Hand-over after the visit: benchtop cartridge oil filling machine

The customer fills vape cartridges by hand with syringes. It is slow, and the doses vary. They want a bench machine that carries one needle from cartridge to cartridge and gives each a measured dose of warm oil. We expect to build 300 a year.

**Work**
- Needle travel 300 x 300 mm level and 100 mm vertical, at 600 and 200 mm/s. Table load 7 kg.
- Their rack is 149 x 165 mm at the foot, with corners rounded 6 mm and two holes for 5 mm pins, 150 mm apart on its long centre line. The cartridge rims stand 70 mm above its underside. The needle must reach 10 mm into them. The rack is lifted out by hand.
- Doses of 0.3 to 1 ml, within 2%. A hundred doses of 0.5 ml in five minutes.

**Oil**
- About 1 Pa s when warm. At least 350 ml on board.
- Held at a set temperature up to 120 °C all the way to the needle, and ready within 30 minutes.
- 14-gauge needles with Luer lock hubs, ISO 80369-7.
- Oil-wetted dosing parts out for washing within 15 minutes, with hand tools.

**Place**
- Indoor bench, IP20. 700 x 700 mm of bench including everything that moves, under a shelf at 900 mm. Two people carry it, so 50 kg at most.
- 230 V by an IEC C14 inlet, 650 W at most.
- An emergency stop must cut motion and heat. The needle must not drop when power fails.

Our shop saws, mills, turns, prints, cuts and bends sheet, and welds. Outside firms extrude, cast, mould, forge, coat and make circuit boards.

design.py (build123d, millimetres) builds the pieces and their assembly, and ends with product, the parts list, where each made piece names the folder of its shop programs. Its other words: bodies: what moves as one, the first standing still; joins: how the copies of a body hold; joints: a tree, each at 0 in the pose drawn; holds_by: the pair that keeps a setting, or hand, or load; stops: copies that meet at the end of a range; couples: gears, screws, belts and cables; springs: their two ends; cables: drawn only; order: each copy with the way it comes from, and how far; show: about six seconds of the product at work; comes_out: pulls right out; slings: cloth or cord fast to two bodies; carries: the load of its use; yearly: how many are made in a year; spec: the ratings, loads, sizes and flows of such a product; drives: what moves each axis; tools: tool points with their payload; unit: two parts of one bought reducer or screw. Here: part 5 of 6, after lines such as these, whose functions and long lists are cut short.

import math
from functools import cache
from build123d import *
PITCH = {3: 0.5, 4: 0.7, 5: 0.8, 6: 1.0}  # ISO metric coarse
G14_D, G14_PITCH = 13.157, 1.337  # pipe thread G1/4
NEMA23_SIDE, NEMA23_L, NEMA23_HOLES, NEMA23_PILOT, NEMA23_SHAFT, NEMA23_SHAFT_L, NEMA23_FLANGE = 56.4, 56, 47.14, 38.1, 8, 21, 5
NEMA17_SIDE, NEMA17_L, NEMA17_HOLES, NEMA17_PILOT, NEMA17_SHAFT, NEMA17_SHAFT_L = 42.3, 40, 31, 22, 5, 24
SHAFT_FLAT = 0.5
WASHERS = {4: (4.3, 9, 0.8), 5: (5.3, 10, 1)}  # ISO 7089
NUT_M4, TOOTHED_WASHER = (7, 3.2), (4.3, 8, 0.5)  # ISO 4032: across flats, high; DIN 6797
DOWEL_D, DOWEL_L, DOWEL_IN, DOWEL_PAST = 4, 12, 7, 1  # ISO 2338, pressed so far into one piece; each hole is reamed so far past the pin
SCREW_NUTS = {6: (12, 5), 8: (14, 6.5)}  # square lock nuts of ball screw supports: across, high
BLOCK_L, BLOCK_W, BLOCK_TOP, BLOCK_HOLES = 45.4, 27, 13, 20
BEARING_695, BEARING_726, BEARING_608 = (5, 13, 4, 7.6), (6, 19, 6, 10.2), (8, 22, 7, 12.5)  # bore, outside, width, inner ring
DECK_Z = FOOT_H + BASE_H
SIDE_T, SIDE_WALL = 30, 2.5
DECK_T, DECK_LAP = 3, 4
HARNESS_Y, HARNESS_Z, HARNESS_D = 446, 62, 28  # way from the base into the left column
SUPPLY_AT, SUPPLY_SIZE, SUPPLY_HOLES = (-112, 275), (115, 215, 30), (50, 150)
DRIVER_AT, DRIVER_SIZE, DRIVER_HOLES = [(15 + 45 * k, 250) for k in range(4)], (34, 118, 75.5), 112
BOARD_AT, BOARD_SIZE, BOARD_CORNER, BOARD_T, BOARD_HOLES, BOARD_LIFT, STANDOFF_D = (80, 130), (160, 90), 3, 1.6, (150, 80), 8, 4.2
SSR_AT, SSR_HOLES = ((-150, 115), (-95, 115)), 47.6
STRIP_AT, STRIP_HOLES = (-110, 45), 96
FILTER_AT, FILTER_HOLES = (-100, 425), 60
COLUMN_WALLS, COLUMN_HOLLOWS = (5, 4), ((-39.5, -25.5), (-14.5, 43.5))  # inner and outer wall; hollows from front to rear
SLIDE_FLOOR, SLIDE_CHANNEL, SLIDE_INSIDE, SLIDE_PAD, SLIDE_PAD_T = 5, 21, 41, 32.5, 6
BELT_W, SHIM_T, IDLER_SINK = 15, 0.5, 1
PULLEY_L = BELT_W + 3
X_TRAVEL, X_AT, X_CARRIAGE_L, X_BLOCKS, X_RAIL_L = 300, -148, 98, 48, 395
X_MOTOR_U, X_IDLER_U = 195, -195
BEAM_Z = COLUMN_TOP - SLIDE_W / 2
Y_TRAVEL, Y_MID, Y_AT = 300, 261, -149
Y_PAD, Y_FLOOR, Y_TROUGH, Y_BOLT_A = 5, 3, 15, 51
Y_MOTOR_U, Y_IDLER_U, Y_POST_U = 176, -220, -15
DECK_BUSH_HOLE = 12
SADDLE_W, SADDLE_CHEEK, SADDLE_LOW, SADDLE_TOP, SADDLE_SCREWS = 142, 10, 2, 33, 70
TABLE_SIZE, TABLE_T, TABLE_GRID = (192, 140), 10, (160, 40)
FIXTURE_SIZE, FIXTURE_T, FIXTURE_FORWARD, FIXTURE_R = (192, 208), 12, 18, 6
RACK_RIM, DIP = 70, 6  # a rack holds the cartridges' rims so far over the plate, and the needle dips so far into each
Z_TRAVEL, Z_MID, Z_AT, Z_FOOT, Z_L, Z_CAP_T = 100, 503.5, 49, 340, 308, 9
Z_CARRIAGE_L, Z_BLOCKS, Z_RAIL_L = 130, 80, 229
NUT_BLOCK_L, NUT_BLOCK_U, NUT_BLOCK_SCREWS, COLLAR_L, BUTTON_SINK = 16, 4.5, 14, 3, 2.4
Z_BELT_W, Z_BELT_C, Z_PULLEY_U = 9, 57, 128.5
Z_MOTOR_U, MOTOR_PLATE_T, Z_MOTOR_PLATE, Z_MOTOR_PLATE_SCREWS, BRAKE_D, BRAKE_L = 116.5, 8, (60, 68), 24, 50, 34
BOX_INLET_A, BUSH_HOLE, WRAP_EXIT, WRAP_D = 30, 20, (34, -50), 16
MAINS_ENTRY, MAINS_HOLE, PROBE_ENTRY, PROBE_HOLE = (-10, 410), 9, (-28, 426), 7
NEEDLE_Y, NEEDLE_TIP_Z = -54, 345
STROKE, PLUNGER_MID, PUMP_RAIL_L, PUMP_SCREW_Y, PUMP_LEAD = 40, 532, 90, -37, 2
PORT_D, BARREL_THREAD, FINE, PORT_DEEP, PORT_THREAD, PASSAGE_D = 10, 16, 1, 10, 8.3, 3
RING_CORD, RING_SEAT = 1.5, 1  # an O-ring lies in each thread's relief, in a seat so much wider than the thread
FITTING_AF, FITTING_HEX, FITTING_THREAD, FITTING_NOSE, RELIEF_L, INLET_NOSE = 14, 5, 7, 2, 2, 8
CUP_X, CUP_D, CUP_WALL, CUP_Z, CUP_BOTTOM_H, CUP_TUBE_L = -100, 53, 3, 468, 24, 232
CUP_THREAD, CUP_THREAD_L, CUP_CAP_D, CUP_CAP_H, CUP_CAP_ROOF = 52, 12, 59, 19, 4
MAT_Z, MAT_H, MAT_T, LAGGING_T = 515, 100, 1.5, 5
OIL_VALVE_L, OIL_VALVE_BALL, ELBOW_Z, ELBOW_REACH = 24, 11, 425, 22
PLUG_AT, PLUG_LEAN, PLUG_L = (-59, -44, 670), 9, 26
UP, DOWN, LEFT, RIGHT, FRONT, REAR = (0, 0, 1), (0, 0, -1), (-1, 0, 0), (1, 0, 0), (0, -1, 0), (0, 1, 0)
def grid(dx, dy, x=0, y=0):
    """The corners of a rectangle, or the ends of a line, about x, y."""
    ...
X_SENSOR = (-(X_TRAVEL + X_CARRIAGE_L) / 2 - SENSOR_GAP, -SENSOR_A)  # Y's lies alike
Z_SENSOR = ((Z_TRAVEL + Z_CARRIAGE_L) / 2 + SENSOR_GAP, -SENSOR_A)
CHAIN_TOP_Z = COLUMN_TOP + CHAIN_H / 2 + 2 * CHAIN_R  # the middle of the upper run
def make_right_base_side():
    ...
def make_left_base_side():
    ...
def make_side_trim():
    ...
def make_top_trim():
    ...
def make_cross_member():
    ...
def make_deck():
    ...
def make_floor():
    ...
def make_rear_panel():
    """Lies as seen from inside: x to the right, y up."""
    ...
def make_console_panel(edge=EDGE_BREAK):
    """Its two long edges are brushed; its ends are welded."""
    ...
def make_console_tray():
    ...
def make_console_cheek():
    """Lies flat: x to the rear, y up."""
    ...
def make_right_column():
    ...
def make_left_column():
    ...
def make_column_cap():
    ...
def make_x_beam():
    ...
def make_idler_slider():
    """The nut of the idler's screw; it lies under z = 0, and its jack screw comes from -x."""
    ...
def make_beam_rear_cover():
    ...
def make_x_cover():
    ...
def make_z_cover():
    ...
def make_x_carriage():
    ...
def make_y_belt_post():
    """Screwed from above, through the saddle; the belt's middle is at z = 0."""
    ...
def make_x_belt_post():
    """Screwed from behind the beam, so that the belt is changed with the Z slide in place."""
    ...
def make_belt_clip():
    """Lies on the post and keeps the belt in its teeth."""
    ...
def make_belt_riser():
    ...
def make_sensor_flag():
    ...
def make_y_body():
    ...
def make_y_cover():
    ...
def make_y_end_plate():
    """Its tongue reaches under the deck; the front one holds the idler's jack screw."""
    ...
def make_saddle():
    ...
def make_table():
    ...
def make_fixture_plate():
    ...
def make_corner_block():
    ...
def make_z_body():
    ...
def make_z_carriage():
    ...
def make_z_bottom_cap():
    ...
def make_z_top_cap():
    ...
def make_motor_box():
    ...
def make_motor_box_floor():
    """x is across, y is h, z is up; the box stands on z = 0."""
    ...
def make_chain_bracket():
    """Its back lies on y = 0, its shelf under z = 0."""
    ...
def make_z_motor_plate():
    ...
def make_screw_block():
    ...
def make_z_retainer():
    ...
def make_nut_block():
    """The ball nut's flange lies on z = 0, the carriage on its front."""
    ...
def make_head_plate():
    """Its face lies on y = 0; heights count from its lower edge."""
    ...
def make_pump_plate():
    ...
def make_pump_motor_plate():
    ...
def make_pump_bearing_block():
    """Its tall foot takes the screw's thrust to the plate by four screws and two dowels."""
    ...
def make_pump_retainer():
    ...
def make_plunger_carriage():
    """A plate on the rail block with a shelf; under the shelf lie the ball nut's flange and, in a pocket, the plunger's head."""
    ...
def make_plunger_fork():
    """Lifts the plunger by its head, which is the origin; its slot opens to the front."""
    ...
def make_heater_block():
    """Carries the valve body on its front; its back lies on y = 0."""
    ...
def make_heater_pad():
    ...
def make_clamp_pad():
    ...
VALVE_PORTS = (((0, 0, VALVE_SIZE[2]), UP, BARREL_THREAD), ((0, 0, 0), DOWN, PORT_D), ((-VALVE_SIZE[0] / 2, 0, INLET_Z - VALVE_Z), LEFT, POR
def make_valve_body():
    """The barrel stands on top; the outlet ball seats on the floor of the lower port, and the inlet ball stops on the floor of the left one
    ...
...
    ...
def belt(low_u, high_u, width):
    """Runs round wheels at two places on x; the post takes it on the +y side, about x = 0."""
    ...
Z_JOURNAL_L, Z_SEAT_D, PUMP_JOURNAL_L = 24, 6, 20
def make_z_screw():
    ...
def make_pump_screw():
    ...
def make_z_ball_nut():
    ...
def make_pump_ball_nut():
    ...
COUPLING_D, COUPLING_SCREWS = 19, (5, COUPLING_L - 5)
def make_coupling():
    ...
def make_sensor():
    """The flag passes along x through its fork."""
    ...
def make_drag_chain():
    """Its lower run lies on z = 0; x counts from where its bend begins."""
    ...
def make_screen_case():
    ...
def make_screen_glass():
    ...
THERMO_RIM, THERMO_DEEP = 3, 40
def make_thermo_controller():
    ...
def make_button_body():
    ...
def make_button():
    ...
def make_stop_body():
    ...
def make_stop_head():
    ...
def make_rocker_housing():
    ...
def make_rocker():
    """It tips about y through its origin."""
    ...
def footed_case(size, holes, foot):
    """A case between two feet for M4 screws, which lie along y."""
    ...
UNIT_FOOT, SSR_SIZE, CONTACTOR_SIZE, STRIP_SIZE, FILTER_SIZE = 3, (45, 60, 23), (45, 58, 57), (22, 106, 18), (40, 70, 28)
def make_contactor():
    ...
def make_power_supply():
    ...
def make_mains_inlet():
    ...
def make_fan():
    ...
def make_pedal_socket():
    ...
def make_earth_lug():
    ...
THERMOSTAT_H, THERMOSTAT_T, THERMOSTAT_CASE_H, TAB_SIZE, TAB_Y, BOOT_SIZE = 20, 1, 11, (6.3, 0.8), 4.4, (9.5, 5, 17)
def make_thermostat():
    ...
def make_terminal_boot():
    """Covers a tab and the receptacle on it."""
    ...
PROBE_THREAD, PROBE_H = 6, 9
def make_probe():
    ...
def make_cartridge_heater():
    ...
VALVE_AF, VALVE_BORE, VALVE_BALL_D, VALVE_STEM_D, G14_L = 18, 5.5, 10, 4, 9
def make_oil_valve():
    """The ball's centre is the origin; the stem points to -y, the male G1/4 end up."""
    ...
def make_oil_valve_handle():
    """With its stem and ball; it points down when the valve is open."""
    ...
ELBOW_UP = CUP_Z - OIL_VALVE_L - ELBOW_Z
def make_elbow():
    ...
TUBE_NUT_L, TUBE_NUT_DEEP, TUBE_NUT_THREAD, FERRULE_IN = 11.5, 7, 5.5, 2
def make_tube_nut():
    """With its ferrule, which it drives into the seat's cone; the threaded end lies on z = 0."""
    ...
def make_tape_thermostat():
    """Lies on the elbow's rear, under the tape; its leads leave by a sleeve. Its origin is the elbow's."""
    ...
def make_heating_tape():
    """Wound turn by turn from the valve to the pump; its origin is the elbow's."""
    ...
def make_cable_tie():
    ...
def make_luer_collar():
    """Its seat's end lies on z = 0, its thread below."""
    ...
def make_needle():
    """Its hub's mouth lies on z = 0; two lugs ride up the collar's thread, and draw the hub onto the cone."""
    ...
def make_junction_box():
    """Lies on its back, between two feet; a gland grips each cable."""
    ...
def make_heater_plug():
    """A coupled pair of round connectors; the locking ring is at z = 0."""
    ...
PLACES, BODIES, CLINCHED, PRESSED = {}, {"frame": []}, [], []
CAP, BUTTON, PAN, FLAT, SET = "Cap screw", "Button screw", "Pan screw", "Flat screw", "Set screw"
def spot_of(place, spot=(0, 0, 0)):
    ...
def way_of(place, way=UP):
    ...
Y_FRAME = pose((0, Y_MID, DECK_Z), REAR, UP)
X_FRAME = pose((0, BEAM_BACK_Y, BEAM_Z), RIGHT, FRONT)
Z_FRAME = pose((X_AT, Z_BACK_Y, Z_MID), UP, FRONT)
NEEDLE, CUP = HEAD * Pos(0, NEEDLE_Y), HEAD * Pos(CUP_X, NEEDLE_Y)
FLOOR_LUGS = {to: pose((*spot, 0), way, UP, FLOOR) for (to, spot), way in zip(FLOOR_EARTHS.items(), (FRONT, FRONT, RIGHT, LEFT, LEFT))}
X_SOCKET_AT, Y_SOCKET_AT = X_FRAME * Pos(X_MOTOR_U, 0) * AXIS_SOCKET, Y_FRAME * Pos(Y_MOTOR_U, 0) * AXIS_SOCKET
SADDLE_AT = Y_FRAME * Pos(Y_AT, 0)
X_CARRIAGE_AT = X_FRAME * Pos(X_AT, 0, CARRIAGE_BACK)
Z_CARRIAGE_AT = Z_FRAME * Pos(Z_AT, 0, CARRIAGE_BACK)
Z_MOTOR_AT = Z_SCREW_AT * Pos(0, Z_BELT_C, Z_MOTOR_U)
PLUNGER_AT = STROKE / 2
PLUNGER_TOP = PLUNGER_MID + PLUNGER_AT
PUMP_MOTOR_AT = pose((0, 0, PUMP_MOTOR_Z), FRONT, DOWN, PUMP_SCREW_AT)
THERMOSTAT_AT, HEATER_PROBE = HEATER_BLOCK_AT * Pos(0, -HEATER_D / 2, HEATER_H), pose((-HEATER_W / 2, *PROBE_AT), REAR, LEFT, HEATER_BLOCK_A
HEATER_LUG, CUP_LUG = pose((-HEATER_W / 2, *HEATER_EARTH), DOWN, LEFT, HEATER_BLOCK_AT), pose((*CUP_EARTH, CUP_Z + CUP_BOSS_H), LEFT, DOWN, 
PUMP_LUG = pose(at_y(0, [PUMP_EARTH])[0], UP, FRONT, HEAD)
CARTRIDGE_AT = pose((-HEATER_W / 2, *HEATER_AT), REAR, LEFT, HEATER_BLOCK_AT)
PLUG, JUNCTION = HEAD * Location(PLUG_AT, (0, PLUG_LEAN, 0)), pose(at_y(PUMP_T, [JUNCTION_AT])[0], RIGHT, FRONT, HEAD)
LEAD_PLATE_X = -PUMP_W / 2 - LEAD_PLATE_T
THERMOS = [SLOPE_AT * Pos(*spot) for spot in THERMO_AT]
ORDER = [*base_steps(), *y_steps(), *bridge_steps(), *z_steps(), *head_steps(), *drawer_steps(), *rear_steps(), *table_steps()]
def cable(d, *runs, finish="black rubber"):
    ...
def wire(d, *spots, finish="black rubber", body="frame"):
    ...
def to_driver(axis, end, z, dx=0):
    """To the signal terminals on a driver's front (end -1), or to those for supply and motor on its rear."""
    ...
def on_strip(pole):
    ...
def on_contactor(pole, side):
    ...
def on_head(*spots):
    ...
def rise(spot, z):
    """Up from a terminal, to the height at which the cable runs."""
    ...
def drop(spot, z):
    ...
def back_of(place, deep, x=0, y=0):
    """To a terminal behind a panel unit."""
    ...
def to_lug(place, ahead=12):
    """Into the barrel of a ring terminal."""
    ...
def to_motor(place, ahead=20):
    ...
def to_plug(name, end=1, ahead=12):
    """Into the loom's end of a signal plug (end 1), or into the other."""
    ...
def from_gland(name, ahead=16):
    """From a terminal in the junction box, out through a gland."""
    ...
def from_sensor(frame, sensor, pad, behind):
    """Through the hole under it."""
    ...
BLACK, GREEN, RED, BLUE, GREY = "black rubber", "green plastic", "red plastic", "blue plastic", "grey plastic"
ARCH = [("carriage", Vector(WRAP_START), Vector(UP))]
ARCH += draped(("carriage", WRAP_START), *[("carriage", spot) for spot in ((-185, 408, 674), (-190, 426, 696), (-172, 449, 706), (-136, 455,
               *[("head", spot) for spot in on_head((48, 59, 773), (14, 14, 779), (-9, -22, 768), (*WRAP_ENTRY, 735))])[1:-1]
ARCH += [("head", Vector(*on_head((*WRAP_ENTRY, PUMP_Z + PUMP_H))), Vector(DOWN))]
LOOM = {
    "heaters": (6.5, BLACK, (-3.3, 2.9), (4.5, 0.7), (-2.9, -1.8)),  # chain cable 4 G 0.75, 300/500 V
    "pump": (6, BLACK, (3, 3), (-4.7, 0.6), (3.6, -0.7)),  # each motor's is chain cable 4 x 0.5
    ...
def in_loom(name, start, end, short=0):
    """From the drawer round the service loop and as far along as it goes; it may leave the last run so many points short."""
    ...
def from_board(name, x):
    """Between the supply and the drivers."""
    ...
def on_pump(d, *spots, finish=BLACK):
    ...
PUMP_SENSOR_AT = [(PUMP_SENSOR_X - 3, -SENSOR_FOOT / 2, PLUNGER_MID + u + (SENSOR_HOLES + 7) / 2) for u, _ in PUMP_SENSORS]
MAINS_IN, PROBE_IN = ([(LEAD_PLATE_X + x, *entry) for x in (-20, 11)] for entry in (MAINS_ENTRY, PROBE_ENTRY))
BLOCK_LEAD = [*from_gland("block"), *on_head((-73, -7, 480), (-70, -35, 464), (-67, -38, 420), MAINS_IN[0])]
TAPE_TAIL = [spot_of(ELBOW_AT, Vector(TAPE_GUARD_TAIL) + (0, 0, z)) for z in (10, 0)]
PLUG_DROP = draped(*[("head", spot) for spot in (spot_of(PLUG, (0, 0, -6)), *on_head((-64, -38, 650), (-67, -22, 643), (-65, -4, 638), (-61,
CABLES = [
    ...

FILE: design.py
    # the loom: up the left column, through the drag chain and the motor box, and over the arch
    in_loom("X", to_driver("X", 1, 80)[::-1], [(-170, 456, BEAM_Z - 4), *to_motor(X_SOCKET_AT, 60)]),
    in_loom("X sensor", from_board("X sensor", -8), [(-190, 446, BEAM_Z - 4), (-150, 444, BEAM_Z - 8), *to_plug("X sensor", 1, 24)]),
    in_loom("Z", [*to_driver("Z", 1, 80)[::-1], (90, 368, 72)], to_motor(Z_MOTOR_AT * Z_SOCKET, 12)),
    in_loom("brake", [*rise(on_contactor(3, 1), 88), (-33, 186, 76), (-30, 320, 74)], [(X_AT - 34, 420, CHAIN_TOP_Z), *to_plug("brake", 1, 24)]),
    in_loom("Z sensor", from_board("Z sensor", -13), [(X_AT - 34, 416, CHAIN_TOP_Z - 10), (X_AT - 36, 416, 512), (X_AT + 36, 416, 512), *to_plug("Z sensor", 1, 17)]),
    in_loom("pump", [*to_driver("pump", 1, 80)[::-1], (135, 374, 80)], to_motor(PUMP_MOTOR_AT * PUMP_SOCKET, 8)),
    in_loom("pump sensors", from_board("pump sensors", -18), [*on_head((-23, -50, 718), (-29, -22, 700)), *to_plug("pump sensors")]),
    in_loom("probes", [*back_of(THERMOS[1], THERMO_DEEP, 18)[::-1], (30, 42, 60), (-12, 160, 70), (-12, 320, 72)], [*on_head((-24, -51, 716), (-29, -32, 696)), *to_plug("probes")]),
    in_loom("earth", [*to_lug(FLOOR_LUGS["head"])[::-1], (-12, 390, 30), (-8, 372, 70)], [*on_head((-21, -47, 721), (-28, -28, 712)), *to_lug(PUMP_LUG)]),
    in_loom("heaters", [*rise(on_strip(3), 72), (-70, 160, 96), (-36, 200, 90), (-20, 320, 86)], [*on_head((-22, -42, 750), (-48, -45, 742)), spot_of(PLUG, (0, 0, PLUG_L + 20)), spot_of(PLUG, (0, 0, PLUG_L))], 1),
    cable(WRAP_D, ARCH),
    # the leads of sensors, brake and probes, as far as their plugs
    wire(3, *from_sensor(X_FRAME, X_SENSOR, SLIDE_PAD, 16), *to_plug("X sensor", -1)[1:], finish=GREY),
    wire(3, *from_sensor(Y_FRAME, X_SENSOR, Y_PAD, 0)[:1], *to_plug("Y sensor", -1)[1:], finish=GREY),
    wire(3, *from_sensor(Z_FRAME, Z_SENSOR, SLIDE_PAD, 4), *to_plug("Z sensor", -1), finish=GREY, body="carriage"),
    wire(3, *to_plug("brake", -1)[::-1], spot_of(Z_MOTOR_AT, (-BRAKE_D / 2, 0, -NEMA23_L - BRAKE_L + 10)), finish=RED, body="carriage"),
    on_pump(2.5, *to_plug("pump sensors", -1)[::-1], *on_head(*drop(PUMP_SENSOR_AT[1], 604)), finish=GREY),
    on_pump(2.5, *to_plug("pump sensors", -1)[::-1], *on_head((-30, -27, 525), *drop(PUMP_SENSOR_AT[0], 506)), finish=GREY),
    on_pump(1.5, *to_plug("probes", -1)[::-1], *on_head((-32.5, -31, 470), (-32.5, -26, 439)), spot_of(HEATER_PROBE, (0, 0, PROBE_H)), finish=GREY),
    on_pump(3, *on_head((CUP_X - 26, NEEDLE_Y + 20.4, 540), (-133, -16, 538), (-132, -8, 490), (-108, -18, 462), (-84, -25, 457), (-62, -25, 458), *PROBE_IN, (-26, -37, 456), (-27, -36, 490)), *to_plug("probes", -1)),
    # from the heater plug to the junction box, and from its terminals, unbroken, to each heater
    cable(LOOM["heaters"][0], PLUG_DROP, [("head", from_gland("plug")[0], DOWN)]),
    cable(13, PLUG_DROP),
    on_pump(4, *from_gland("mat"), *on_head((CUP_X - 22, NEEDLE_Y + 24.6, 572))),
    on_pump(3, *from_gland("earth", 24), *on_head((-134, -4, 490)), *to_lug(CUP_LUG), finish=GREEN),
    on_pump(4, *from_gland("tape"), *on_head((-88, -26, 468)), *TAPE_TAIL),
    on_pump(2, *TAPE_TAIL[::-1], *on_head((-88, -41, 465), (-88, -42, 442.5))),
    on_pump(5, *BLOCK_LEAD, *on_head((LEAD_PLATE_X + 4, *MAINS_ENTRY))),  # a glass-silk sleeve over the block's three cores
    on_pump(1.8, *BLOCK_LEAD, *on_head((-29, MAINS_ENTRY[0], MAINS_ENTRY[1]), (-28, -19, 440), (-24, -24, 480)), *back_of(THERMOSTAT_AT * Rot(180, 0, 0), THERMOSTAT_H, 0, -TAB_Y), finish=RED),
    on_pump(1.8, *back_of(THERMOSTAT_AT * Rot(180, 0, 0), THERMOSTAT_H, 0, TAB_Y)[::-1], *on_head((-23, -32, 480), (-23, -33, 428), (-27, -27, 416)), spot_of(CARTRIDGE_AT), finish=RED),
    on_pump(1.8, *BLOCK_LEAD, *on_head((-27, *MAINS_ENTRY), (-27, -25, 415)), spot_of(CARTRIDGE_AT), finish=BLUE),
    on_pump(1.8, *BLOCK_LEAD, *on_head((-23, *MAINS_ENTRY)), to_lug(HEATER_LUG)[1], finish=GREEN),
]


# ================================================================ what each piece is
def made(name, material, finish, **more):
    return {name: {"folder": name.lower().replace(" ", "_"), "material": material, "finish": finish, **more}}


def all_made(material, finish, *names):
    return {key: entry for name in names for key, entry in made(name, material, finish).items()}


def bought(what, material, finish, grams, *threads, **more):
    return {"bought": what, "material": material, "finish": finish, "grams": grams, **({"threads": list(threads)} if threads else {}), **more}


def thread(male, d, pitch, start, end):
    return {"male": male, "d": d, "pitch": pitch, "from": list(start), "to": list(end)}


def axial(male, d, pitch, start, end):
    return thread(male, d, pitch, (0, 0, start), (0, 0, end))


def tapped(size, spots, start, end):
    return [thread(False, size, PITCH[size], (*spot, start), (*spot, end)) for spot in spots]


def rail_set(name, length):
    what = f"profile rail and carriage miniature 12, long, {length} long, 3.72 kN"
    return {f"{name} rail": bought(what, "bearing steel", "ground steel", round(0.65 * length)),
            f"{name} rail block": bought(what, "bearing steel", "ground steel", 54, *tapped(3, grid(BLOCK_HOLES, BLOCK_HOLES), BLOCK_TOP, BLOCK_TOP - 4))}


def timing_pulley(width, bore, grams):
    middle = (width + 3) / 2
    return bought(f"timing pulley HTD 3M, 20 teeth, for a {width} mm belt, bore {bore}", "aluminium", "aluminium", grams, thread(False, 3, PITCH[3], (8, 0, middle), (bore / 2 - SHAFT_FLAT, 0, middle)))


def button_set(name, what):
    return {name: bought(what, "stainless steel 304", "stainless steel", 29, axial(True, 22, 1, 0, -16)),
            f"{name} face": bought(what, "stainless steel 304", "stainless steel", 5),
            f"{name} nut": bought(what, "brass", "nickel", 4, axial(False, 22, 1, 0, 3))}


EXTRUDED, MILLED, SHEET_STEEL, STAINLESS, WETTED, PHENOLIC = "aluminium 6063-T6", "aluminium 6061-T6", "steel DC01", "stainless steel 304", "stainless steel 316", "phenolic laminate"
ANODISED, DARK, WHITE, POLISHED = "anodised aluminium", "#6f7174 paint", "#dfe2e6 paint", "stainless steel"
STANDARDS = {CAP: "ISO4762", BUTTON: "ISO7380", PAN: "ISO7045", FLAT: "ISO10642", SET: "ISO4026"}
AXIS_MOTOR, Z_MOTOR = "hybrid stepper motor NEMA 23, 56 long, 2.8 A, 1.2 N m", "hybrid stepper motor NEMA 23 with 24 V power-off brake of 1 N m, 90 long, 2.8 A, 1.2 N m"
PUMP_MOTOR = "hybrid stepper motor NEMA 17, 40 long, 1.7 A, 0.4 N m"
Z_SCREW, PUMP_SCREW = "ball screw and nut 12 x 10, thread 180 long, 3.9 kN", "ball screw and nut 8 x 2, thread 91 long, 1.3 kN"
STOP_UNIT, ROCKER_UNIT = "emergency stop mushroom button for a 16 mm hole, low 30 mm head, 2 NC", "lit mains rocker switch KCD4, two-pole, 230 V 16 A"
SCREEN_UNIT, PEDAL_UNIT = "touchscreen panel 4.3 inch, 24 V 4 W, RS-232", "round panel socket GX16, 2 pins, for a foot switch"
OIL_VALVE = "mini ball valve G1/4, male to female, stainless 316 with PTFE seats, 150 C"
FITTING_THREADS = [axial(True, PORT_D, FINE, RELIEF_L, FITTING_THREAD)]

PIECES = {
    **all_made(EXTRUDED, ANODISED, "Right base side", "Left base side", "Cross member", "Right column", "Left column", "X beam", "Beam rear cover", "X cover", "Y body", "Y cover", "Z body", "Z cover", "Motor box", "Saddle"),
    **all_made(MILLED, ANODISED, "Table", "X carriage", "Z carriage", "Y belt post", "X belt post", "Belt riser", "Z motor plate", "Screw block", "Nut block", "Head plate", "Pump plate", "Pump motor plate", "Pump bearing block", "Plunger carriage", "Heater block", "Cup clamp", "Idler slider"),
    **all_made(MILLED, "dark grey anodised aluminium", "Z bottom cap", "Z top cap"),
    **all_made(SHEET_STEEL, WHITE, "Rear panel", "Console tray", "Console panel", "Console cheek"),
    **all_made(SHEET_STEEL, DARK, "Column cap", "Motor box floor", "Chain bracket"),
    **all_made(STAINLESS, POLISHED, "Y end plate", "Belt clip", "Sensor flag", "Z retainer", "Pump retainer", "Cup shroud", "Pump shroud", "Pump shroud side", "Loom plate", "Lead plate", "Plunger fork", "Valve spring"),
    **all_made(WETTED, POLISHED, "Cup bottom", "Plunger"),
    **all_made(PHENOLIC, "#8a3a1c plastic", "Fixture plate", "Corner block", "Heater pad", "Clamp pad"),
    **all_made("PVC", "#1e8ce6 plastic", "Side trim", "Top trim"),
    **made("Floor", "galvanised steel DX51D", "zinc steel"),  # unpainted, as it earths what stands on it
    **made("Deck", "aluminium 5052-H32", ANODISED),
    **made("Controller board", "FR4", "green"),
    **made("Cup tube", WETTED, POLISHED, threads=[axial(True, CUP_THREAD, FINE, CUP_TUBE_L - 1, CUP_TUBE_L - CUP_THREAD_L)]),
    **made("Cup cap", WETTED, POLISHED, threads=[axial(False, CUP_THREAD, FINE, -CAP_RELIEF, CUP_CAP_ROOF - CUP_CAP_H + 4)]),
    **made("Barrel", WETTED, POLISHED, threads=[axial(True, BARREL_THREAD, FINE, -RELIEF_L, -FITTING_THREAD)]),
    **made("Nozzle", WETTED, POLISHED, threads=FITTING_THREADS),
    **made("Inlet seat", WETTED, POLISHED, threads=[*FITTING_THREADS, axial(True, PORT_D, FINE, -FITTING_HEX - RELIEF_L, -FITTING_HEX - INLET_NOSE)]),
    **made("Valve body", WETTED, POLISHED, threads=[thread(False, size, FINE, Vector(spot) - Vector(out) * RELIEF_L, Vector(spot) - Vector(out) * PORT_THREAD) for spot, out, size in VALVE_PORTS]),

    **{name: {"bought": STANDARDS[kind] + name[len(kind):], "finish": POLISHED} for name in PLACES for kind in STANDARDS if name.startswith(kind + " M")},
    **{name: {"bought": standard} for name, standard in (("Washer M4", "ISO7089 M4"), ("Washer M5", "ISO7089 M5"), ("Nut M4", "ISO4032 M4"), ("Lock nut M4", "ISO10511 M4"),
                                                         ("Clinch nut M3", "CLINCH M3"), ("Clinch nut M4", "CLINCH M4"), ("Standoff", "STANDOFF M3x8"), ("Earth stud", "STUD M4x10"))},
    **{name: {"bought": name.replace("Dowel", "ISO2338")} for name in PLACES if name.startswith("Dowel")},
    **{f"{ring} ring {number}": {"bought": f"BEARING {number}"} for ring in ("Inner", "Outer") for number in (695, 608)},
    **{f"{ring} ring 708": bought("angular contact ball bearing 708, 8 x 22 x 7", "bearing steel", "ground steel", grams) for ring, grams in (("Inner", 4), ("Outer", 9))},
    **{f"{ring} ring 726": bought("angular contact ball bearing 726, 6 x 19 x 6", "bearing steel", "ground steel", grams) for ring, grams in (("Inner", 2.5), ("Outer", 6))},
    "Z lock nut": bought("support unit lock nut M8 x 1 with set screw, 14 square, 6.5 high", "mild steel", "blackened steel", 7, axial(False, 8, 1, 0, SCREW_NUTS[8][1])),
    "Pump lock nut": bought("support unit lock nut M6 x 0.75 with set screw, 12 square, 5 high", "mild steel", "blackened steel", 4.5, axial(False, 6, 0.75, 0, SCREW_NUTS[6][1])),
    "Toothed washer": bought("toothed lock washer M4, DIN 6797, 4.3 x 8 x 0.5", "spring steel", "zinc steel", 0.1),
    "Rack pin": bought("half-length grooved pin 5 x 18, ISO 8741, stainless", "stainless steel 303", POLISHED, 2.7),
    "Check ball": {"bought": "BALL 5", "material": WETTED},
    **{f"{name} ring": {"bought": f"ORING {bore}x{RING_CORD}", "material": "rubber FKM"} for name, bore in RING_BORES.items()},
    "Slot nut": bought("T-slot nut for profile, slot 8, M6, slide-in, with a spring ball that keeps its place, steel", "mild steel", "zinc steel", 8, axial(False, 6, 1, 1.5, -SLOT_NUT_T)),
    "Hole plug": bought("ribbed push-in plug for a 12 mm hole, 4 long", "rubber EPDM", "black rubber", 0.3),
    "Long bush": bought("rubber cable bush for a 28 mm hole, 35 long", "rubber EPDM", "black rubber", 5),
    "Deck bush": bought("rubber cable bush for a 12 mm hole, 3 long", "rubber EPDM", "black rubber", 0.3),
    **{f"{name} grommet": bought(f"rubber cable bush with bead, hole {hole}, wall {wall}, bore {bore}", "rubber EPDM", "black rubber", round(0.6 + 0.1 * wall, 1)) for name, (hole, wall, bore) in GROMMETS.items()},
    "Foot": bought("rubber foot 20 x 15 with moulded-in steel washer, screw hole M5", "rubber", "black rubber", 5),
    "Bumper": bought("polyurethane bumper 18 x 20 with its steel foot, screw hole M5", "TPU", "black rubber", 16),
    "Idler shim": bought("shim ring 5 x 7.6 x 0.5", "mild steel", "zinc steel", 0.1),
    "Idler spacer": bought("spacer sleeve 5.2 x 7.6 x 8", "mild steel", "zinc steel", 1.5),
    "Z collar": bought("spacer sleeve 8 x 12 x 3", "mild steel", "blackened steel", 1.5),
    "Pump collar": bought("spacer sleeve 6 x 10 x 3", "mild steel", "blackened steel", 1.2),
    "Cable tie": bought("cable tie 3.5 x 100, heat-stabilised", "PA6", "white plastic", 0.3),

    **rail_set("Long", X_RAIL_L), **rail_set("Z", Z_RAIL_L), **rail_set("Pump", PUMP_RAIL_L),
    "Axis motor": bought(AXIS_MOTOR, "laminated steel", "black paint", 690),
    "Axis motor shaft": bought(AXIS_MOTOR, "stainless steel 303", "ground steel", 12),
    "Z motor": bought(Z_MOTOR, "laminated steel", "black paint", 1050, *tapped(4, grid(NEMA23_HOLES, NEMA23_HOLES), 0, -NEMA23_FLANGE)),
    "Z motor shaft": bought(Z_MOTOR, "stainless steel 303", "ground steel", 12),
    "Pump motor": bought(PUMP_MOTOR, "laminated steel", "black paint", 280, *tapped(3, grid(NEMA17_HOLES, NEMA17_HOLES), 0, -5)),
    "Pump motor shaft": bought(PUMP_MOTOR, "stainless steel 303", "ground steel", 5),
    "Axis pulley": timing_pulley(BELT_W, NEMA23_SHAFT, 9),
    "Z motor pulley": timing_pulley(Z_BELT_W, NEMA23_SHAFT, 7),
    "Z screw pulley": timing_pulley(Z_BELT_W, Z_SEAT_D, 7),
    "Idler": bought("toothed idler pulley HTD 3M, 20 teeth, for a 15 mm belt, seats for two 695 bearings", "aluminium", "aluminium", 6),
    "X belt": bought("timing belt round-tooth 3 mm, 15 wide, endless, 840 long, 280 teeth", "rubber", "black rubber", 30, flexible=True),
    "Y belt": bought("timing belt round-tooth 3 mm, 15 wide, endless, 852 long, 284 teeth", "rubber", "black rubber", 31, flexible=True),
    "Z belt": bought("timing belt round-tooth 3 mm, 9 wide, endless, 174 long, 58 teeth", "rubber", "black rubber", 4, flexible=True),
    "Z ball screw": bought(Z_SCREW, "bearing steel", "ground steel", 165, axial(True, 8, 1, Z_JOURNAL_L - 8, Z_JOURNAL_L)),
    "Z ball nut": bought(Z_SCREW, "bearing steel", "ground steel", 120),
    "Pump ball screw": bought(PUMP_SCREW, "bearing steel", "ground steel", 40, axial(True, 6, 0.75, PUMP_JOURNAL_L - 6, PUMP_JOURNAL_L)),
    "Pump ball nut": bought(PUMP_SCREW, "bearing steel", "ground steel", 20),
    "Coupling": bought("beam coupling 19 x 25, bores 5 and 5, with set screws", "aluminium", "aluminium", 16, *[thread(False, 3, PITCH[3], (COUPLING_D / 2, 0, z), (NEMA17_SHAFT / 2 - SHAFT_FLAT, 0, z)) for z in COUPLING_SCREWS]),
    "Limit sensor": bought("slotted photo sensor, 5 mm slot, 5 to 24 V, NPN", "PBT", "black plastic", 3),
    "Motor plug": bought("keyed crimp plug with friction lock, 4 poles, 3 A", "PA6", "white plastic", 1),
    "Signal plug": bought("keyed inline plug and socket, 1.25 pitch, up to 4 poles, 1 A", "PA6", "white plastic", 0.4),
    "Drag chain": bought("enclosed drag chain 16 x 39 inside, R57, 24 links with end brackets", "PA6", "black plastic", 130, flexible=True),  # it bends at its links' pins only

    **button_set("Push button", "stainless push button for a 22 mm hole, momentary, 250 V 5 A"),
    **button_set("Heating button", "stainless push button for a 22 mm hole, latching, 250 V 5 A"),
    "Stop button": bought(STOP_UNIT, "PA6", "#e8a01e plastic", 10, axial(True, 16, 1, 0, -9.5)),
    "Stop button head": bought(STOP_UNIT, "PA6", "#b4141e plastic", 6),
    "Stop button nut": bought(STOP_UNIT, "PA6", "grey plastic", 0.6, axial(False, 16, 1, 0, 4)),
    "Power switch": bought(ROCKER_UNIT, "PA6", "black plastic", 11),
    "Power switch rocker": bought(ROCKER_UNIT, "PC", "#e01414 plastic", 3),
    "Temperature controller": bought("panel temperature controller 79 x 42, 230 V, 12 V output for SSR, alarm relay", "ABS", "black plastic", 65),
    "Touchscreen": bought(SCREEN_UNIT, "ABS", "#3c444e plastic", 220),
    "Touchscreen glass": bought(SCREEN_UNIT, "glass", "#9696c3 plastic", 13),
    "Power supply": bought("enclosed switching power supply 230 V to 24 V, 350 W, 14.6 A", "aluminium", "aluminium", 760, *tapped(4, grid(*SUPPLY_HOLES), 0, 5)),
    "Stepper driver": bought("stepper driver 20 to 50 V, 4.2 A, step and direction inputs", "aluminium", "black paint", 260),
    "Solid state relay": bought("solid state relay with finger guard, 230 V 10 A, control 12 V DC", "PBT", "black plastic", 100),
    "Contactor": bought("mini contactor, 4 NO, 20 A, coil 24 V DC 3 W", "PBT", "grey plastic", 225),
    "Terminal strip": bought("covered barrier terminal strip, 10 poles, 600 V, 15 A", "PC", "black plastic", 60),
    "Mains filter": bought("mains filter 250 V, 6 A", "mild steel", "zinc steel", 90),
    "Mains inlet": bought("mains inlet IEC C14 with 5 A fuse, 250 V, screwed", "PA6", "black plastic", 18),
    "Earth lug": bought("crimp ring terminal M4, 1.5-2.5 mm2, for earth", "copper", "tin", 1),
    "Fan": bought("axial fan 80 x 80 x 25, 24 V 2.4 W, 64 m3/h", "PBT", "black plastic", 74),
    "Pedal socket": bought(PEDAL_UNIT, "zinc", "nickel", 12, axial(True, 16, 1, 0, -8)),
    "Pedal socket nut": bought(PEDAL_UNIT, "brass", "nickel", 3, axial(False, 16, 1, 0, 3)),

    "Oil valve": bought(OIL_VALVE, WETTED, POLISHED, 50, axial(True, G14_D, G14_PITCH, OIL_VALVE_BALL, OIL_VALVE_BALL + G14_L), axial(False, G14_D, G14_PITCH, OIL_VALVE_BALL - OIL_VALVE_L, OIL_VALVE_BALL - OIL_VALVE_L + 7.5)),
    "Oil valve handle": bought(OIL_VALVE, "PPS-GF40", "#14286e plastic", 10),
    "Elbow": bought("compression elbow G1/4 male to 6 mm tube, stainless 316", WETTED, POLISHED, 40, axial(True, G14_D, G14_PITCH, ELBOW_UP, ELBOW_UP + 7)),
    "Tube nut": bought("compression nut M10 x 1 with ferrule for 6 mm tube, stainless 316", WETTED, POLISHED, 5, axial(False, PORT_D, FINE, 0, TUBE_NUT_THREAD)),
    "Feed tube": bought("PTFE hose 6 x 4, 260 C", "PTFE", "white plastic", 2, flexible=True),
    "Guide ring": bought("slit piston guide ring of PTFE, 8 x 10 x 3", "PTFE", "white plastic", 0.2, flexible=True),
    "Luer collar": bought("Luer lock collar, stainless, for a 6.5 mm seat", WETTED, POLISHED, 2.3),
    "Needle": bought("blunt dispensing needle 14 G, all stainless, Luer lock hub", STAINLESS, POLISHED, 1.9),
    "Heating mat": bought("silicone heating mat 230 V 150 W, 100 x 165, a band that clips on by hooks and springs, with NTC probe and 150 C thermal cut-out", "silicone", "#b4502d rubber", 35),
    "Lagging": bought("silicone foam sheet 5 mm, self-adhesive", "silicone foam", "grey rubber", 30),
    "Heating tape": bought("silicone heating tape 230 V 25 W, 12 wide", "silicone", "#a8482a rubber", 24),
    "Tape thermostat": bought("bimetal thermostat that opens at 80 C, with a 142 C thermal fuse in the same sleeve, 250 V 2 A", "PBT", "white plastic", 1.5),
    "Cartridge heater": bought("cartridge heater 230 V 100 W, 6.5 across, 40 long", STAINLESS, POLISHED, 8),
    "Thermostat": bought("bimetal thermal cut-out KSD301 with bracket, opens at 140 C, 250 V 10 A", "phenolic", "black plastic", 4.7),
    "Terminal boot": bought("insulating boot of silicone for a 6.3 push-on receptacle, 200 C", "silicone", "white plastic", 0.8),
    "Temperature probe": bought("NTC temperature probe 10 k, M4 stud, 200 C", STAINLESS, POLISHED, 2, axial(True, 4, PITCH[4], 0, -PROBE_THREAD)),
    "Heater plug": bought("inline power plug and socket M12, S-coded, 3 poles and a leading earth, 630 V 12 A, shell earthed", "zinc", "nickel", 22),
    "Junction box": bought("junction box 44 x 70 x 20 with five cable glands and four terminals, 450 V 24 A", "PA6-GF30 V0", "black plastic", 55),
}


def slide(name, on, moves, place, axis, travel, at):
    """Its range counts from where it stands, so far from the middle of its travel."""
    return {"name": name, "type": "slide", "on": on, "moves": moves, "at": spot_of(place), "axis": list(axis), "range": [-travel / 2 - at, travel / 2 - at]}


def spindle(body, on, place, way=DOWN):
    return {"name": body, "type": "hinge", "on": on, "moves": body, "at": spot_of(place), "axis": way_of(place, way)}


def plunging(body, on, place, way, travel, holds_by):
    return {"name": body, "type": "slide", "on": on, "moves": body, "at": spot_of(place), "axis": way_of(place, way), "range": [0, travel], "holds_by": holds_by}


AXES = [
    slide("Y", "frame", "table", SADDLE_AT * Pos(0, 0, Y_PAD + BLOCK_TOP), REAR, Y_TRAVEL, Y_AT),
    slide("X", "frame", "carriage", X_CARRIAGE_AT, RIGHT, X_TRAVEL, X_AT),
    slide("Z", "carriage", "head", Z_CARRIAGE_AT, UP, Z_TRAVEL, Z_AT),
    slide("dose", "head", "plunger", NEEDLE * Pos(0, 0, PLUNGER_TOP), UP, STROKE, PLUNGER_AT),
]
DOSE = 6.4  # 0.5 ml
Z_DIPPED = DECK_Z + SADDLE_TOP + TABLE_T + FIXTURE_T + RACK_RIM - DIP - NEEDLE_TIP_Z


def fill(x, y, k):
    """Go to a cartridge, dip the needle, press out one dose, and lift."""
    return [{"move": {"X": x, "Y": y}, "seconds": 0.25 if k else 0.65}, {"move": {"Z": Z_DIPPED}, "seconds": 0.3 if k else 0.65}, {"move": {"dose": -DOSE * (k + 1)}, "seconds": 0.5}, {"move": {"Z": -45}, "seconds": 0.3}]


if __name__ == "__main__":
    assembly = Compound(children=[
        PLACES["Right base side"][0] * make_right_base_side(),  # Right base side-1
        *[at * piece for piece in [make_cross_member()] for at in PLACES["Cross member"]],  # Cross member
        PLACES["Left base side"][0] * make_left_base_side(),  # Left base side-1
        *[at * piece for piece in [tube(*TOOTHED_WASHER)] for at in PLACES["Toothed washer"]],  # Toothed washer
        *[at * piece for piece in [make_earth_lug()] for at in PLACES["Earth lug"]],  # Earth lug
        PLACES["Long bush"][0] * cable_bush(HARNESS_D, SIDE_T + COLUMN_WALLS[0]),  # Long bush-1
        *[at * piece for piece in [make_slot_nut()] for at in PLACES["Slot nut"]],  # Slot nut
        *[at * piece for piece in [dowel(DOWEL_L)] for at in PLACES["Dowel 4x12"]],  # Dowel 4x12
        *[at * piece for piece in [dowel(20)] for at in PLACES["Dowel 4x20"]],  # Dowel 4x20
        PLACES["Deck"][0] * make_deck(),  # Deck-1
        PLACES["Deck bush"][0] * cable_bush(DECK_BUSH_HOLE, DECK_T),  # Deck bush-1
        PLACES["Y body"][0] * make_y_body(),  # Y body-1
        *[at * piece for piece in [rail(X_RAIL_L)] for at in PLACES["Long rail"]],  # Long rail
        *[at * piece for piece in [make_rail_block()] for at in PLACES["Long rail block"]],  # Long rail block
        *[at * piece for piece in [make_bumper()] for at in PLACES["Bumper"]],  # Bumper
        *[at * piece for piece in [make_sensor()] for at in PLACES["Limit sensor"]],  # Limit sensor
        *[at * piece for piece in [nema_23(brake=False)] for at in PLACES["Axis motor"]],  # Axis motor
        *[at * piece for piece in [motor_shaft(NEMA23_SHAFT, NEMA23_SHAFT_L)] for at in PLACES["Axis motor shaft"]],  # Axis motor shaft
        *[at * piece for piece in [drive_pulley(BELT_W, NEMA23_SHAFT)] for at in PLACES["Axis pulley"]],  # Axis pulley
        *[at * piece for piece in [tube(*WASHERS[4])] for at in PLACES["Washer M4"]],  # Washer M4
        *[at * piece for piece in [tube(*WASHERS[5])] for at in PLACES["Washer M5"]],  # Washer M5
        *[at * piece for piece in [tube(5.1, BEARING_695[3], SHIM_T)] for at in PLACES["Idler shim"]],  # Idler shim
        *[at * piece for piece in [make_idler()] for at in PLACES["Idler"]],  # Idler
        *[at * piece for piece in [inner_ring(BEARING_695)] for at in PLACES["Inner ring 695"]],  # Inner ring 695
        *[at * piece for piece in [outer_ring(BEARING_695)] for at in PLACES["Outer ring 695"]],  # Outer ring 695
        *[at * piece for piece in [tube(5.2, BEARING_695[3], PULLEY_L - 2 * (IDLER_SINK + BEARING_695[2]))] for at in PLACES["Idler spacer"]],  # Idler spacer
        *[at * piece for piece in [make_idler_slider()] for at in PLACES["Idler slider"]],  # Idler slider
        PLACES["Y belt"][0] * belt(Y_IDLER_U - Y_AT - Y_POST_U, Y_MOTOR_U - Y_AT - Y_POST_U, BELT_W),  # Y belt-1
        PLACES["Y belt post"][0] * make_y_belt_post(),  # Y belt post-1

        *[at * piece for piece in [make_belt_clip()] for at in PLACES["Belt clip"]],  # Belt clip
        PLACES["Saddle"][0] * make_saddle(),  # Saddle-1
        *[at * piece for piece in [make_sensor_flag()] for at in PLACES["Sensor flag"]],  # Sensor flag
        PLACES["Y cover"][0] * make_y_cover(),  # Y cover-1
        *[at * piece for piece in [make_y_end_plate()] for at in PLACES["Y end plate"]],  # Y end plate
        *[at * piece for piece in [make_motor_plug()] for at in PLACES["Motor plug"]],  # Motor plug
        *[at * piece for piece in [make_signal_plug()] for at in PLACES["Signal plug"]],  # Signal plug
        PLACES["Floor"][0] * make_floor(),  # Floor-1
        *[at * piece for piece in [tube(3, STANDOFF_D, BOARD_LIFT)] for at in PLACES["Standoff"]],  # Standoff
        *[at * piece for piece in [clinch_nut(4)] for at in PLACES["Clinch nut M4"]],  # Clinch nut M4
        *[at * piece for piece in [make_earth_stud()] for at in PLACES["Earth stud"]],  # Earth stud
        *[at * piece for piece in [hex_nut(4, *NUT_M4)] for at in PLACES["Nut M4"]],  # Nut M4
        PLACES["Controller board"][0] * make_controller_board(),  # Controller board-1
        PLACES["Power supply"][0] * make_power_supply(),  # Power supply-1
        *[at * piece for piece in [footed_case(DRIVER_SIZE, DRIVER_HOLES, UNIT_FOOT)] for at in PLACES["Stepper driver"]],  # Stepper driver
        *[at * piece for piece in [footed_case(SSR_SIZE, SSR_HOLES, UNIT_FOOT)] for at in PLACES["Solid state relay"]],  # Solid state relay
        PLACES["Contactor"][0] * make_contactor(),  # Contactor-1
        PLACES["Terminal strip"][0] * footed_case(STRIP_SIZE, STRIP_HOLES, UNIT_FOOT),  # Terminal strip-1
        PLACES["Mains filter"][0] * footed_case(FILTER_SIZE, FILTER_HOLES, UNIT_FOOT),  # Mains filter-1
        *[at * piece for piece in [make_foot()] for at in PLACES["Foot"]],  # Foot
        PLACES["Rear panel"][0] * make_rear_panel(),  # Rear panel-1
        *[at * piece for piece in [clinch_nut(3)] for at in PLACES["Clinch nut M3"]],  # Clinch nut M3
        PLACES["Mains inlet"][0] * make_mains_inlet(),  # Mains inlet-1
        PLACES["Fan"][0] * make_fan(),  # Fan-1
        *[at * piece for piece in [lock_nut(4)] for at in PLACES["Lock nut M4"]],  # Lock nut M4
        PLACES["Pedal socket"][0] * make_pedal_socket(),  # Pedal socket-1
        PLACES["Pedal socket nut"][0] * hex_nut(16, 19, 3),  # Pedal socket nut-1
        PLACES["Right column"][0] * make_right_column(),  # Right column-1
        *[at * piece for piece in [make_hole_plug()] for at in PLACES["Hole plug"]],  # Hole plug
        PLACES["Left column"][0] * make_left_column(),  # Left column-1
        PLACES["Column grommet"][0] * grommet(*GROMMETS["Column"]),  # Column grommet-1
        PLACES["X beam"][0] * make_x_beam(),  # X beam-1
        PLACES["X belt"][0] * belt(X_IDLER_U - X_AT, X_MOTOR_U - X_AT, BELT_W),  # X belt-1
        PLACES["X belt post"][0] * make_x_belt_post(),  # X belt post-1
        PLACES["Belt riser"][0] * make_belt_riser(),  # Belt riser-1
        PLACES["X carriage"][0] * make_x_carriage(),  # X carriage-1
        PLACES["Beam rear cover"][0] * make_beam_rear_cover(),  # Beam rear cover-1
        PLACES["Chain grommet"][0] * grommet(*GROMMETS["Chain"]),  # Chain grommet-1
        *[at * piece for piece in [make_column_cap()] for at in PLACES["Column cap"]],  # Column cap
        PLACES["X cover"][0] * make_x_cover(),  # X cover-1
        PLACES["Z body"][0] * make_z_body(),  # Z body-1
        PLACES["Z ball screw"][0] * make_z_screw(),  # Z ball screw-1
        PLACES["Z ball nut"][0] * make_z_ball_nut(),  # Z ball nut-1
        PLACES["Nut block"][0] * make_nut_block(),  # Nut block-1
        *[at * piece for piece in [make_screw_block()] for at in PLACES["Screw block"]],  # Screw block
        *[at * piece for piece in [inner_ring(BEARING_608)] for at in PLACES["Inner ring 708"]],  # Inner ring 708
        *[at * piece for piece in [outer_ring(BEARING_608)] for at in PLACES["Outer ring 708"]],  # Outer ring 708
        PLACES["Z retainer"][0] * make_z_retainer(),  # Z retainer-1
        PLACES["Z collar"][0] * tube(8.1, 12, COLLAR_L),  # Z collar-1
        PLACES["Z lock nut"][0] * screw_nut(8),  # Z lock nut-1
        PLACES["Z screw pulley"][0] * drive_pulley(Z_BELT_W, Z_SEAT_D),  # Z screw pulley-1
        PLACES["Inner ring 608"][0] * inner_ring(BEARING_608),  # Inner ring 608-1
        PLACES["Outer ring 608"][0] * outer_ring(BEARING_608),  # Outer ring 608-1
        *[at * piece for piece in [rail(Z_RAIL_L)] for at in PLACES["Z rail"]],  # Z rail
        *[at * piece for piece in [make_rail_block()] for at in PLACES["Z rail block"]],  # Z rail block
        PLACES["Z motor"][0] * nema_23(brake=True),  # Z motor-1
        PLACES["Z motor shaft"][0] * motor_shaft(NEMA23_SHAFT, NEMA23_SHAFT_L),  # Z motor shaft-1
        PLACES["Z motor plate"][0] * make_z_motor_plate(),  # Z motor plate-1
        PLACES["Z motor pulley"][0] * drive_pulley(Z_BELT_W, NEMA23_SHAFT),  # Z motor pulley-1
        PLACES["Z belt"][0] * belt(0, Z_BELT_C, Z_BELT_W),  # Z belt-1
        PLACES["Z carriage"][0] * make_z_carriage(),  # Z carriage-1
        PLACES["Motor box"][0] * make_motor_box(),  # Motor box-1
        PLACES["Box grommet"][0] * grommet(*GROMMETS["Box"]),  # Box grommet-1
        PLACES["Motor box floor"][0] * make_motor_box_floor(),  # Motor box floor-1
        PLACES["Chain bracket"][0] * make_chain_bracket(),  # Chain bracket-1
        PLACES["Z bottom cap"][0] * make_z_bottom_cap(),  # Z bottom cap-1
        PLACES["Z top cap"][0] * make_z_top_cap(),  # Z top cap-1
        PLACES["Cap grommet"][0] * grommet(*GROMMETS["Cap"]),  # Cap grommet-1
        PLACES["Z cover"][0] * make_z_cover(),  # Z cover-1
        PLACES["Drag chain"][0] * make_drag_chain(),  # Drag chain-1
        PLACES["Head plate"][0] * make_head_plate(),  # Head plate-1
        PLACES["Pump plate"][0] * make_pump_plate(),  # Pump plate-1
        PLACES["Pump rail"][0] * rail(PUMP_RAIL_L),  # Pump rail-1
        PLACES["Pump rail block"][0] * make_rail_block(),  # Pump rail block-1
        PLACES["Heater pad"][0] * make_heater_pad(),  # Heater pad-1
        PLACES["Heater block"][0] * make_heater_block(),  # Heater block-1
        PLACES["Cartridge heater"][0] * make_cartridge_heater(),  # Cartridge heater-1
        PLACES["Thermostat"][0] * make_thermostat(),  # Thermostat-1
        *[at * piece for piece in [make_terminal_boot()] for at in PLACES["Terminal boot"]],  # Terminal boot
        PLACES["Temperature probe"][0] * make_probe(),  # Temperature probe-1
        PLACES["Valve body"][0] * make_valve_body(),  # Valve body-1
        *[at * piece for piece in [make_valve_spring()] for at in PLACES["Valve spring"]],  # Valve spring
        *[at * piece for piece in [make_check_ball()] for at in PLACES["Check ball"]],  # Check ball
        PLACES["Inlet seat"][0] * make_inlet_seat(),  # Inlet seat-1
        *[at * piece for piece in [o_ring(RING_BORES["Port"])] for at in PLACES["Port ring"]],  # Port ring
        PLACES["Tube nut"][0] * make_tube_nut(),  # Tube nut-1
        PLACES["Nozzle"][0] * make_nozzle(),  # Nozzle-1
        PLACES["Luer collar"][0] * make_luer_collar(),  # Luer collar-1
        PLACES["Barrel"][0] * make_barrel(),  # Barrel-1
        PLACES["Barrel ring"][0] * o_ring(RING_BORES["Barrel"]),  # Barrel ring-1
        PLACES["Plunger"][0] * make_plunger(),  # Plunger-1
        *[at * piece for piece in [o_ring(RING_BORES["Plunger"])] for at in PLACES["Plunger ring"]],  # Plunger ring
        *[at * piece for piece in [make_guide_ring()] for at in PLACES["Guide ring"]],  # Guide ring
        PLACES["Plunger carriage"][0] * make_plunger_carriage(),  # Plunger carriage-1
        PLACES["Plunger fork"][0] * make_plunger_fork(),  # Plunger fork-1
        PLACES["Pump ball screw"][0] * make_pump_screw(),  # Pump ball screw-1
        PLACES["Pump ball nut"][0] * make_pump_ball_nut(),  # Pump ball nut-1
        PLACES["Pump bearing block"][0] * make_pump_bearing_block(),  # Pump bearing block-1
        *[at * piece for piece in [inner_ring(BEARING_726)] for at in PLACES["Inner ring 726"]],  # Inner ring 726
        *[at * piece for piece in [outer_ring(BEARING_726)] for at in PLACES["Outer ring 726"]],  # Outer ring 726
        PLACES["Pump retainer"][0] * make_pump_retainer(),  # Pump retainer-1
        PLACES["Pump collar"][0] * tube(6.1, 10, COLLAR_L),  # Pump collar-1
        PLACES["Pump lock nut"][0] * screw_nut(6),  # Pump lock nut-1
        PLACES["Coupling"][0] * make_coupling(),  # Coupling-1
        PLACES["Pump motor"][0] * make_nema_17(),  # Pump motor-1
        PLACES["Pump motor shaft"][0] * motor_shaft(NEMA17_SHAFT, NEMA17_SHAFT_L),  # Pump motor shaft-1
        PLACES["Pump motor plate"][0] * make_pump_motor_plate(),  # Pump motor plate-1
        PLACES["Loom plate"][0] * make_loom_plate(),  # Loom plate-1
        PLACES["Lead plate"][0] * make_lead_plate(),  # Lead plate-1
        PLACES["Mains grommet"][0] * grommet(*GROMMETS["Mains"]),  # Mains grommet-1
        PLACES["Probe grommet"][0] * grommet(*GROMMETS["Probe"]),  # Probe grommet-1
        PLACES["Junction box"][0] * make_junction_box(),  # Junction box-1
        *[at * piece for piece in [make_clamp_pad()] for at in PLACES["Clamp pad"]],  # Clamp pad
        PLACES["Cup bottom"][0] * make_cup_bottom(),  # Cup bottom-1
        PLACES["Cup tube"][0] * make_cup_tube(),  # Cup tube-1
        *[at * piece for piece in [make_cup_clamp()] for at in PLACES["Cup clamp"]],  # Cup clamp
        PLACES["Heating mat"][0] * tube(CUP_D, CUP_D + 2 * MAT_T, MAT_H),  # Heating mat-1
        PLACES["Lagging"][0] * tube(CUP_D + 2 * MAT_T, CUP_D + 2 * (MAT_T + LAGGING_T), MAT_H),  # Lagging-1
        PLACES["Oil valve"][0] * make_oil_valve(),  # Oil valve-1
        PLACES["Oil valve handle"][0] * make_oil_valve_handle(),  # Oil valve handle-1
        PLACES["Elbow"][0] * make_elbow(),  # Elbow-1
        PLACES["Feed tube"][0] * make_feed_tube(),  # Feed tube-1
        PLACES["Tape thermostat"][0] * make_tape_thermostat(),  # Tape thermostat-1
        PLACES["Heating tape"][0] * make_heating_tape(),  # Heating tape-1
        PLACES["Cable tie"][0] * make_cable_tie(),  # Cable tie-1
        PLACES["Pump shroud"][0] * make_pump_shroud(),  # Pump shroud-1
        PLACES["Pump shroud side"][0] * make_pump_shroud_side(),  # Pump shroud side-1
        PLACES["Shroud grommet"][0] * grommet(*GROMMETS["Shroud"]),  # Shroud grommet-1
        PLACES["Cup shroud"][0] * make_cup_shroud(),  # Cup shroud-1
        PLACES["Heater plug"][0] * make_heater_plug(),  # Heater plug-1
        PLACES["Cup cap"][0] * make_cup_cap(),  # Cup cap-1
        PLACES["Needle"][0] * make_needle(),  # Needle-1
        *[at * piece for piece in [make_button_body()] for at in PLACES["Push button"]],  # Push button
        *[at * piece for piece in [make_button()] for at in PLACES["Push button face"]],  # Push button face
        *[at * piece for piece in [hex_nut(22, 25, 3)] for at in PLACES["Push button nut"]],  # Push button nut
        PLACES["Heating button"][0] * make_button_body(),  # Heating button-1
        PLACES["Heating button face"][0] * make_button(),  # Heating button face-1
        PLACES["Heating button nut"][0] * hex_nut(22, 25, 3),  # Heating button nut-1
        PLACES["Console tray"][0] * make_console_tray(),  # Console tray-1
        PLACES["Console panel"][0] * make_console_panel(),  # Console panel-1
        *[at * piece for piece in [make_console_cheek()] for at in PLACES["Console cheek"]],  # Console cheek
        PLACES["Stop button"][0] * make_stop_body(),  # Stop button-1
        PLACES["Stop button head"][0] * make_stop_head(),  # Stop button head-1
        PLACES["Stop button nut"][0] * tube(16, 20, 4),  # Stop button nut-1
        PLACES["Power switch"][0] * make_rocker_housing(),  # Power switch-1
        PLACES["Power switch rocker"][0] * make_rocker(),  # Power switch rocker-1
        *[at * piece for piece in [make_thermo_controller()] for at in PLACES["Temperature controller"]],  # Temperature controller
        PLACES["Touchscreen"][0] * make_screen_case(),  # Touchscreen-1
        PLACES["Touchscreen glass"][0] * make_screen_glass(),  # Touchscreen glass-1
        *[at * piece for piece in [make_side_trim()] for at in PLACES["Side trim"]],  # Side trim
        *[at * piece for piece in [make_top_trim()] for at in PLACES["Top trim"]],  # Top trim
        PLACES["Table"][0] * make_table(),  # Table-1
        PLACES["Fixture plate"][0] * make_fixture_plate(),  # Fixture plate-1
        *[at * piece for piece in [make_rack_pin()] for at in PLACES["Rack pin"]],  # Rack pin
        *[at * piece for piece in [make_corner_block()] for at in PLACES["Corner block"]],  # Corner block
        *[at * piece for piece in [button_screw(3, 6)] for at in PLACES["Button screw M3x6"]],  # Button screw M3x6
        *[at * piece for piece in [button_screw(3, 8)] for at in PLACES["Button screw M3x8"]],  # Button screw M3x8
        *[at * piece for piece in [button_screw(4, 6)] for at in PLACES["Button screw M4x6"]],  # Button screw M4x6
        *[at * piece for piece in [button_screw(4, 8)] for at in PLACES["Button screw M4x8"]],  # Button screw M4x8
        *[at * piece for piece in [button_screw(4, 10)] for at in PLACES["Button screw M4x10"]],  # Button screw M4x10
        *[at * piece for piece in [button_screw(4, 35)] for at in PLACES["Button screw M4x35"]],  # Button screw M4x35
        PLACES["Button screw M5x30"][0] * button_screw(5, 30),  # Button screw M5x30-1
        PLACES["Button screw M5x35"][0] * button_screw(5, 35),  # Button screw M5x35-1
        *[at * piece for piece in [cap_screw(3, 6)] for at in PLACES["Cap screw M3x6"]],  # Cap screw M3x6
        *[at * piece for piece in [cap_screw(3, 8)] for at in PLACES["Cap screw M3x8"]],  # Cap screw M3x8
        *[at * piece for piece in [cap_screw(3, 12)] for at in PLACES["Cap screw M3x12"]],  # Cap screw M3x12
        *[at * piece for piece in [cap_screw(3, 14)] for at in PLACES["Cap screw M3x14"]],  # Cap screw M3x14
        *[at * piece for piece in [cap_screw(3, 20)] for at in PLACES["Cap screw M3x20"]],  # Cap screw M3x20
        *[at * piece for piece in [cap_screw(3, 40)] for at in PLACES["Cap screw M3x40"]],  # Cap screw M3x40
        *[at * piece for piece in [cap_screw(4, 8)] for at in PLACES["Cap screw M4x8"]],  # Cap screw M4x8
        *[at * piece for piece in [cap_screw(4, 10)] for at in PLACES["Cap screw M4x10"]],  # Cap screw M4x10
        *[at * piece for piece in [cap_screw(4, 12)] for at in PLACES["Cap screw M4x12"]],  # Cap screw M4x12
        *[at * piece for piece in [cap_screw(4, 14)] for at in PLACES["Cap screw M4x14"]],  # Cap screw M4x14
        *[at * piece for piece in [cap_screw(4, 16)] for at in PLACES["Cap screw M4x16"]],  # Cap screw M4x16
        PLACES["Cap screw M4x20"][0] * cap_screw(4, 20),  # Cap screw M4x20-1
        *[at * piece for piece in [cap_screw(4, 35)] for at in PLACES["Cap screw M4x35"]],  # Cap screw M4x35
        *[at * piece for piece in [cap_screw(5, 12)] for at in PLACES["Cap screw M5x12"]],  # Cap screw M5x12
        *[at * piece for piece in [cap_screw(5, 14)] for at in PLACES["Cap screw M5x14"]],  # Cap screw M5x14
        *[at * piece for piece in [cap_screw(5, 20)] for at in PLACES["Cap screw M5x20"]],  # Cap screw M5x20
        *[at * piece for piece in [cap_screw(6, 12)] for at in PLACES["Cap screw M6x12"]],  # Cap screw M6x12
        *[at * piece for piece in [cap_screw(6, 16)] for at in PLACES["Cap screw M6x16"]],  # Cap screw M6x16
        *[at * piece for piece in [flat_screw(3, 8)] for at in PLACES["Flat screw M3x8"]],  # Flat screw M3x8
        *[at * piece for piece in [flat_screw(3, 10)] for at in PLACES["Flat screw M3x10"]],  # Flat screw M3x10
        *[at * piece for piece in [flat_screw(4, 12)] for at in PLACES["Flat screw M4x12"]],  # Flat screw M4x12
        *[at * piece for piece in [flat_screw(4, 16)] for at in PLACES["Flat screw M4x16"]],  # Flat screw M4x16
        *[at * piece for piece in [flat_screw(4, 20)] for at in PLACES["Flat screw M4x20"]],  # Flat screw M4x20
        *[at * piece for piece in [flat_screw(4, 30)] for at in PLACES["Flat screw M4x30"]],  # Flat screw M4x30
        *[at * piece for piece in [flat_screw(4, 40)] for at in PLACES["Flat screw M4x40"]],  # Flat screw M4x40
        *[at * piece for piece in [flat_screw(5, 14)] for at in PLACES["Flat screw M5x14"]],  # Flat screw M5x14
        *[at * piece for piece in [flat_screw(5, 20)] for at in PLACES["Flat screw M5x20"]],  # Flat screw M5x20
        *[at * piece for piece in [pan_screw(3, 6)] for at in PLACES["Pan screw M3x6"]],  # Pan screw M3x6
        *[at * piece for piece in [pan_screw(3, 8)] for at in PLACES["Pan screw M3x8"]],  # Pan screw M3x8
        *[at * piece for piece in [pan_screw(4, 8)] for at in PLACES["Pan screw M4x8"]],  # Pan screw M4x8
        *[at * piece for piece in [pan_screw(4, 14)] for at in PLACES["Pan screw M4x14"]],  # Pan screw M4x14
        *[at * piece for piece in [set_screw(3, 4)] for at in PLACES["Set screw M3x4"]],  # Set screw M3x4
        *[at * piece for piece in [set_screw(3, 6)] for at in PLACES["Set screw M3x6"]],  # Set screw M3x6
        PLACES["Set screw M4x6"][0] * set_screw(4, 6),  # Set screw M4x6-1
    ])

product = {
    "name": "Benchtop cartridge oil filling machine",
    "yearly": 300,
    "pieces": PIECES,
    "bodies": BODIES,
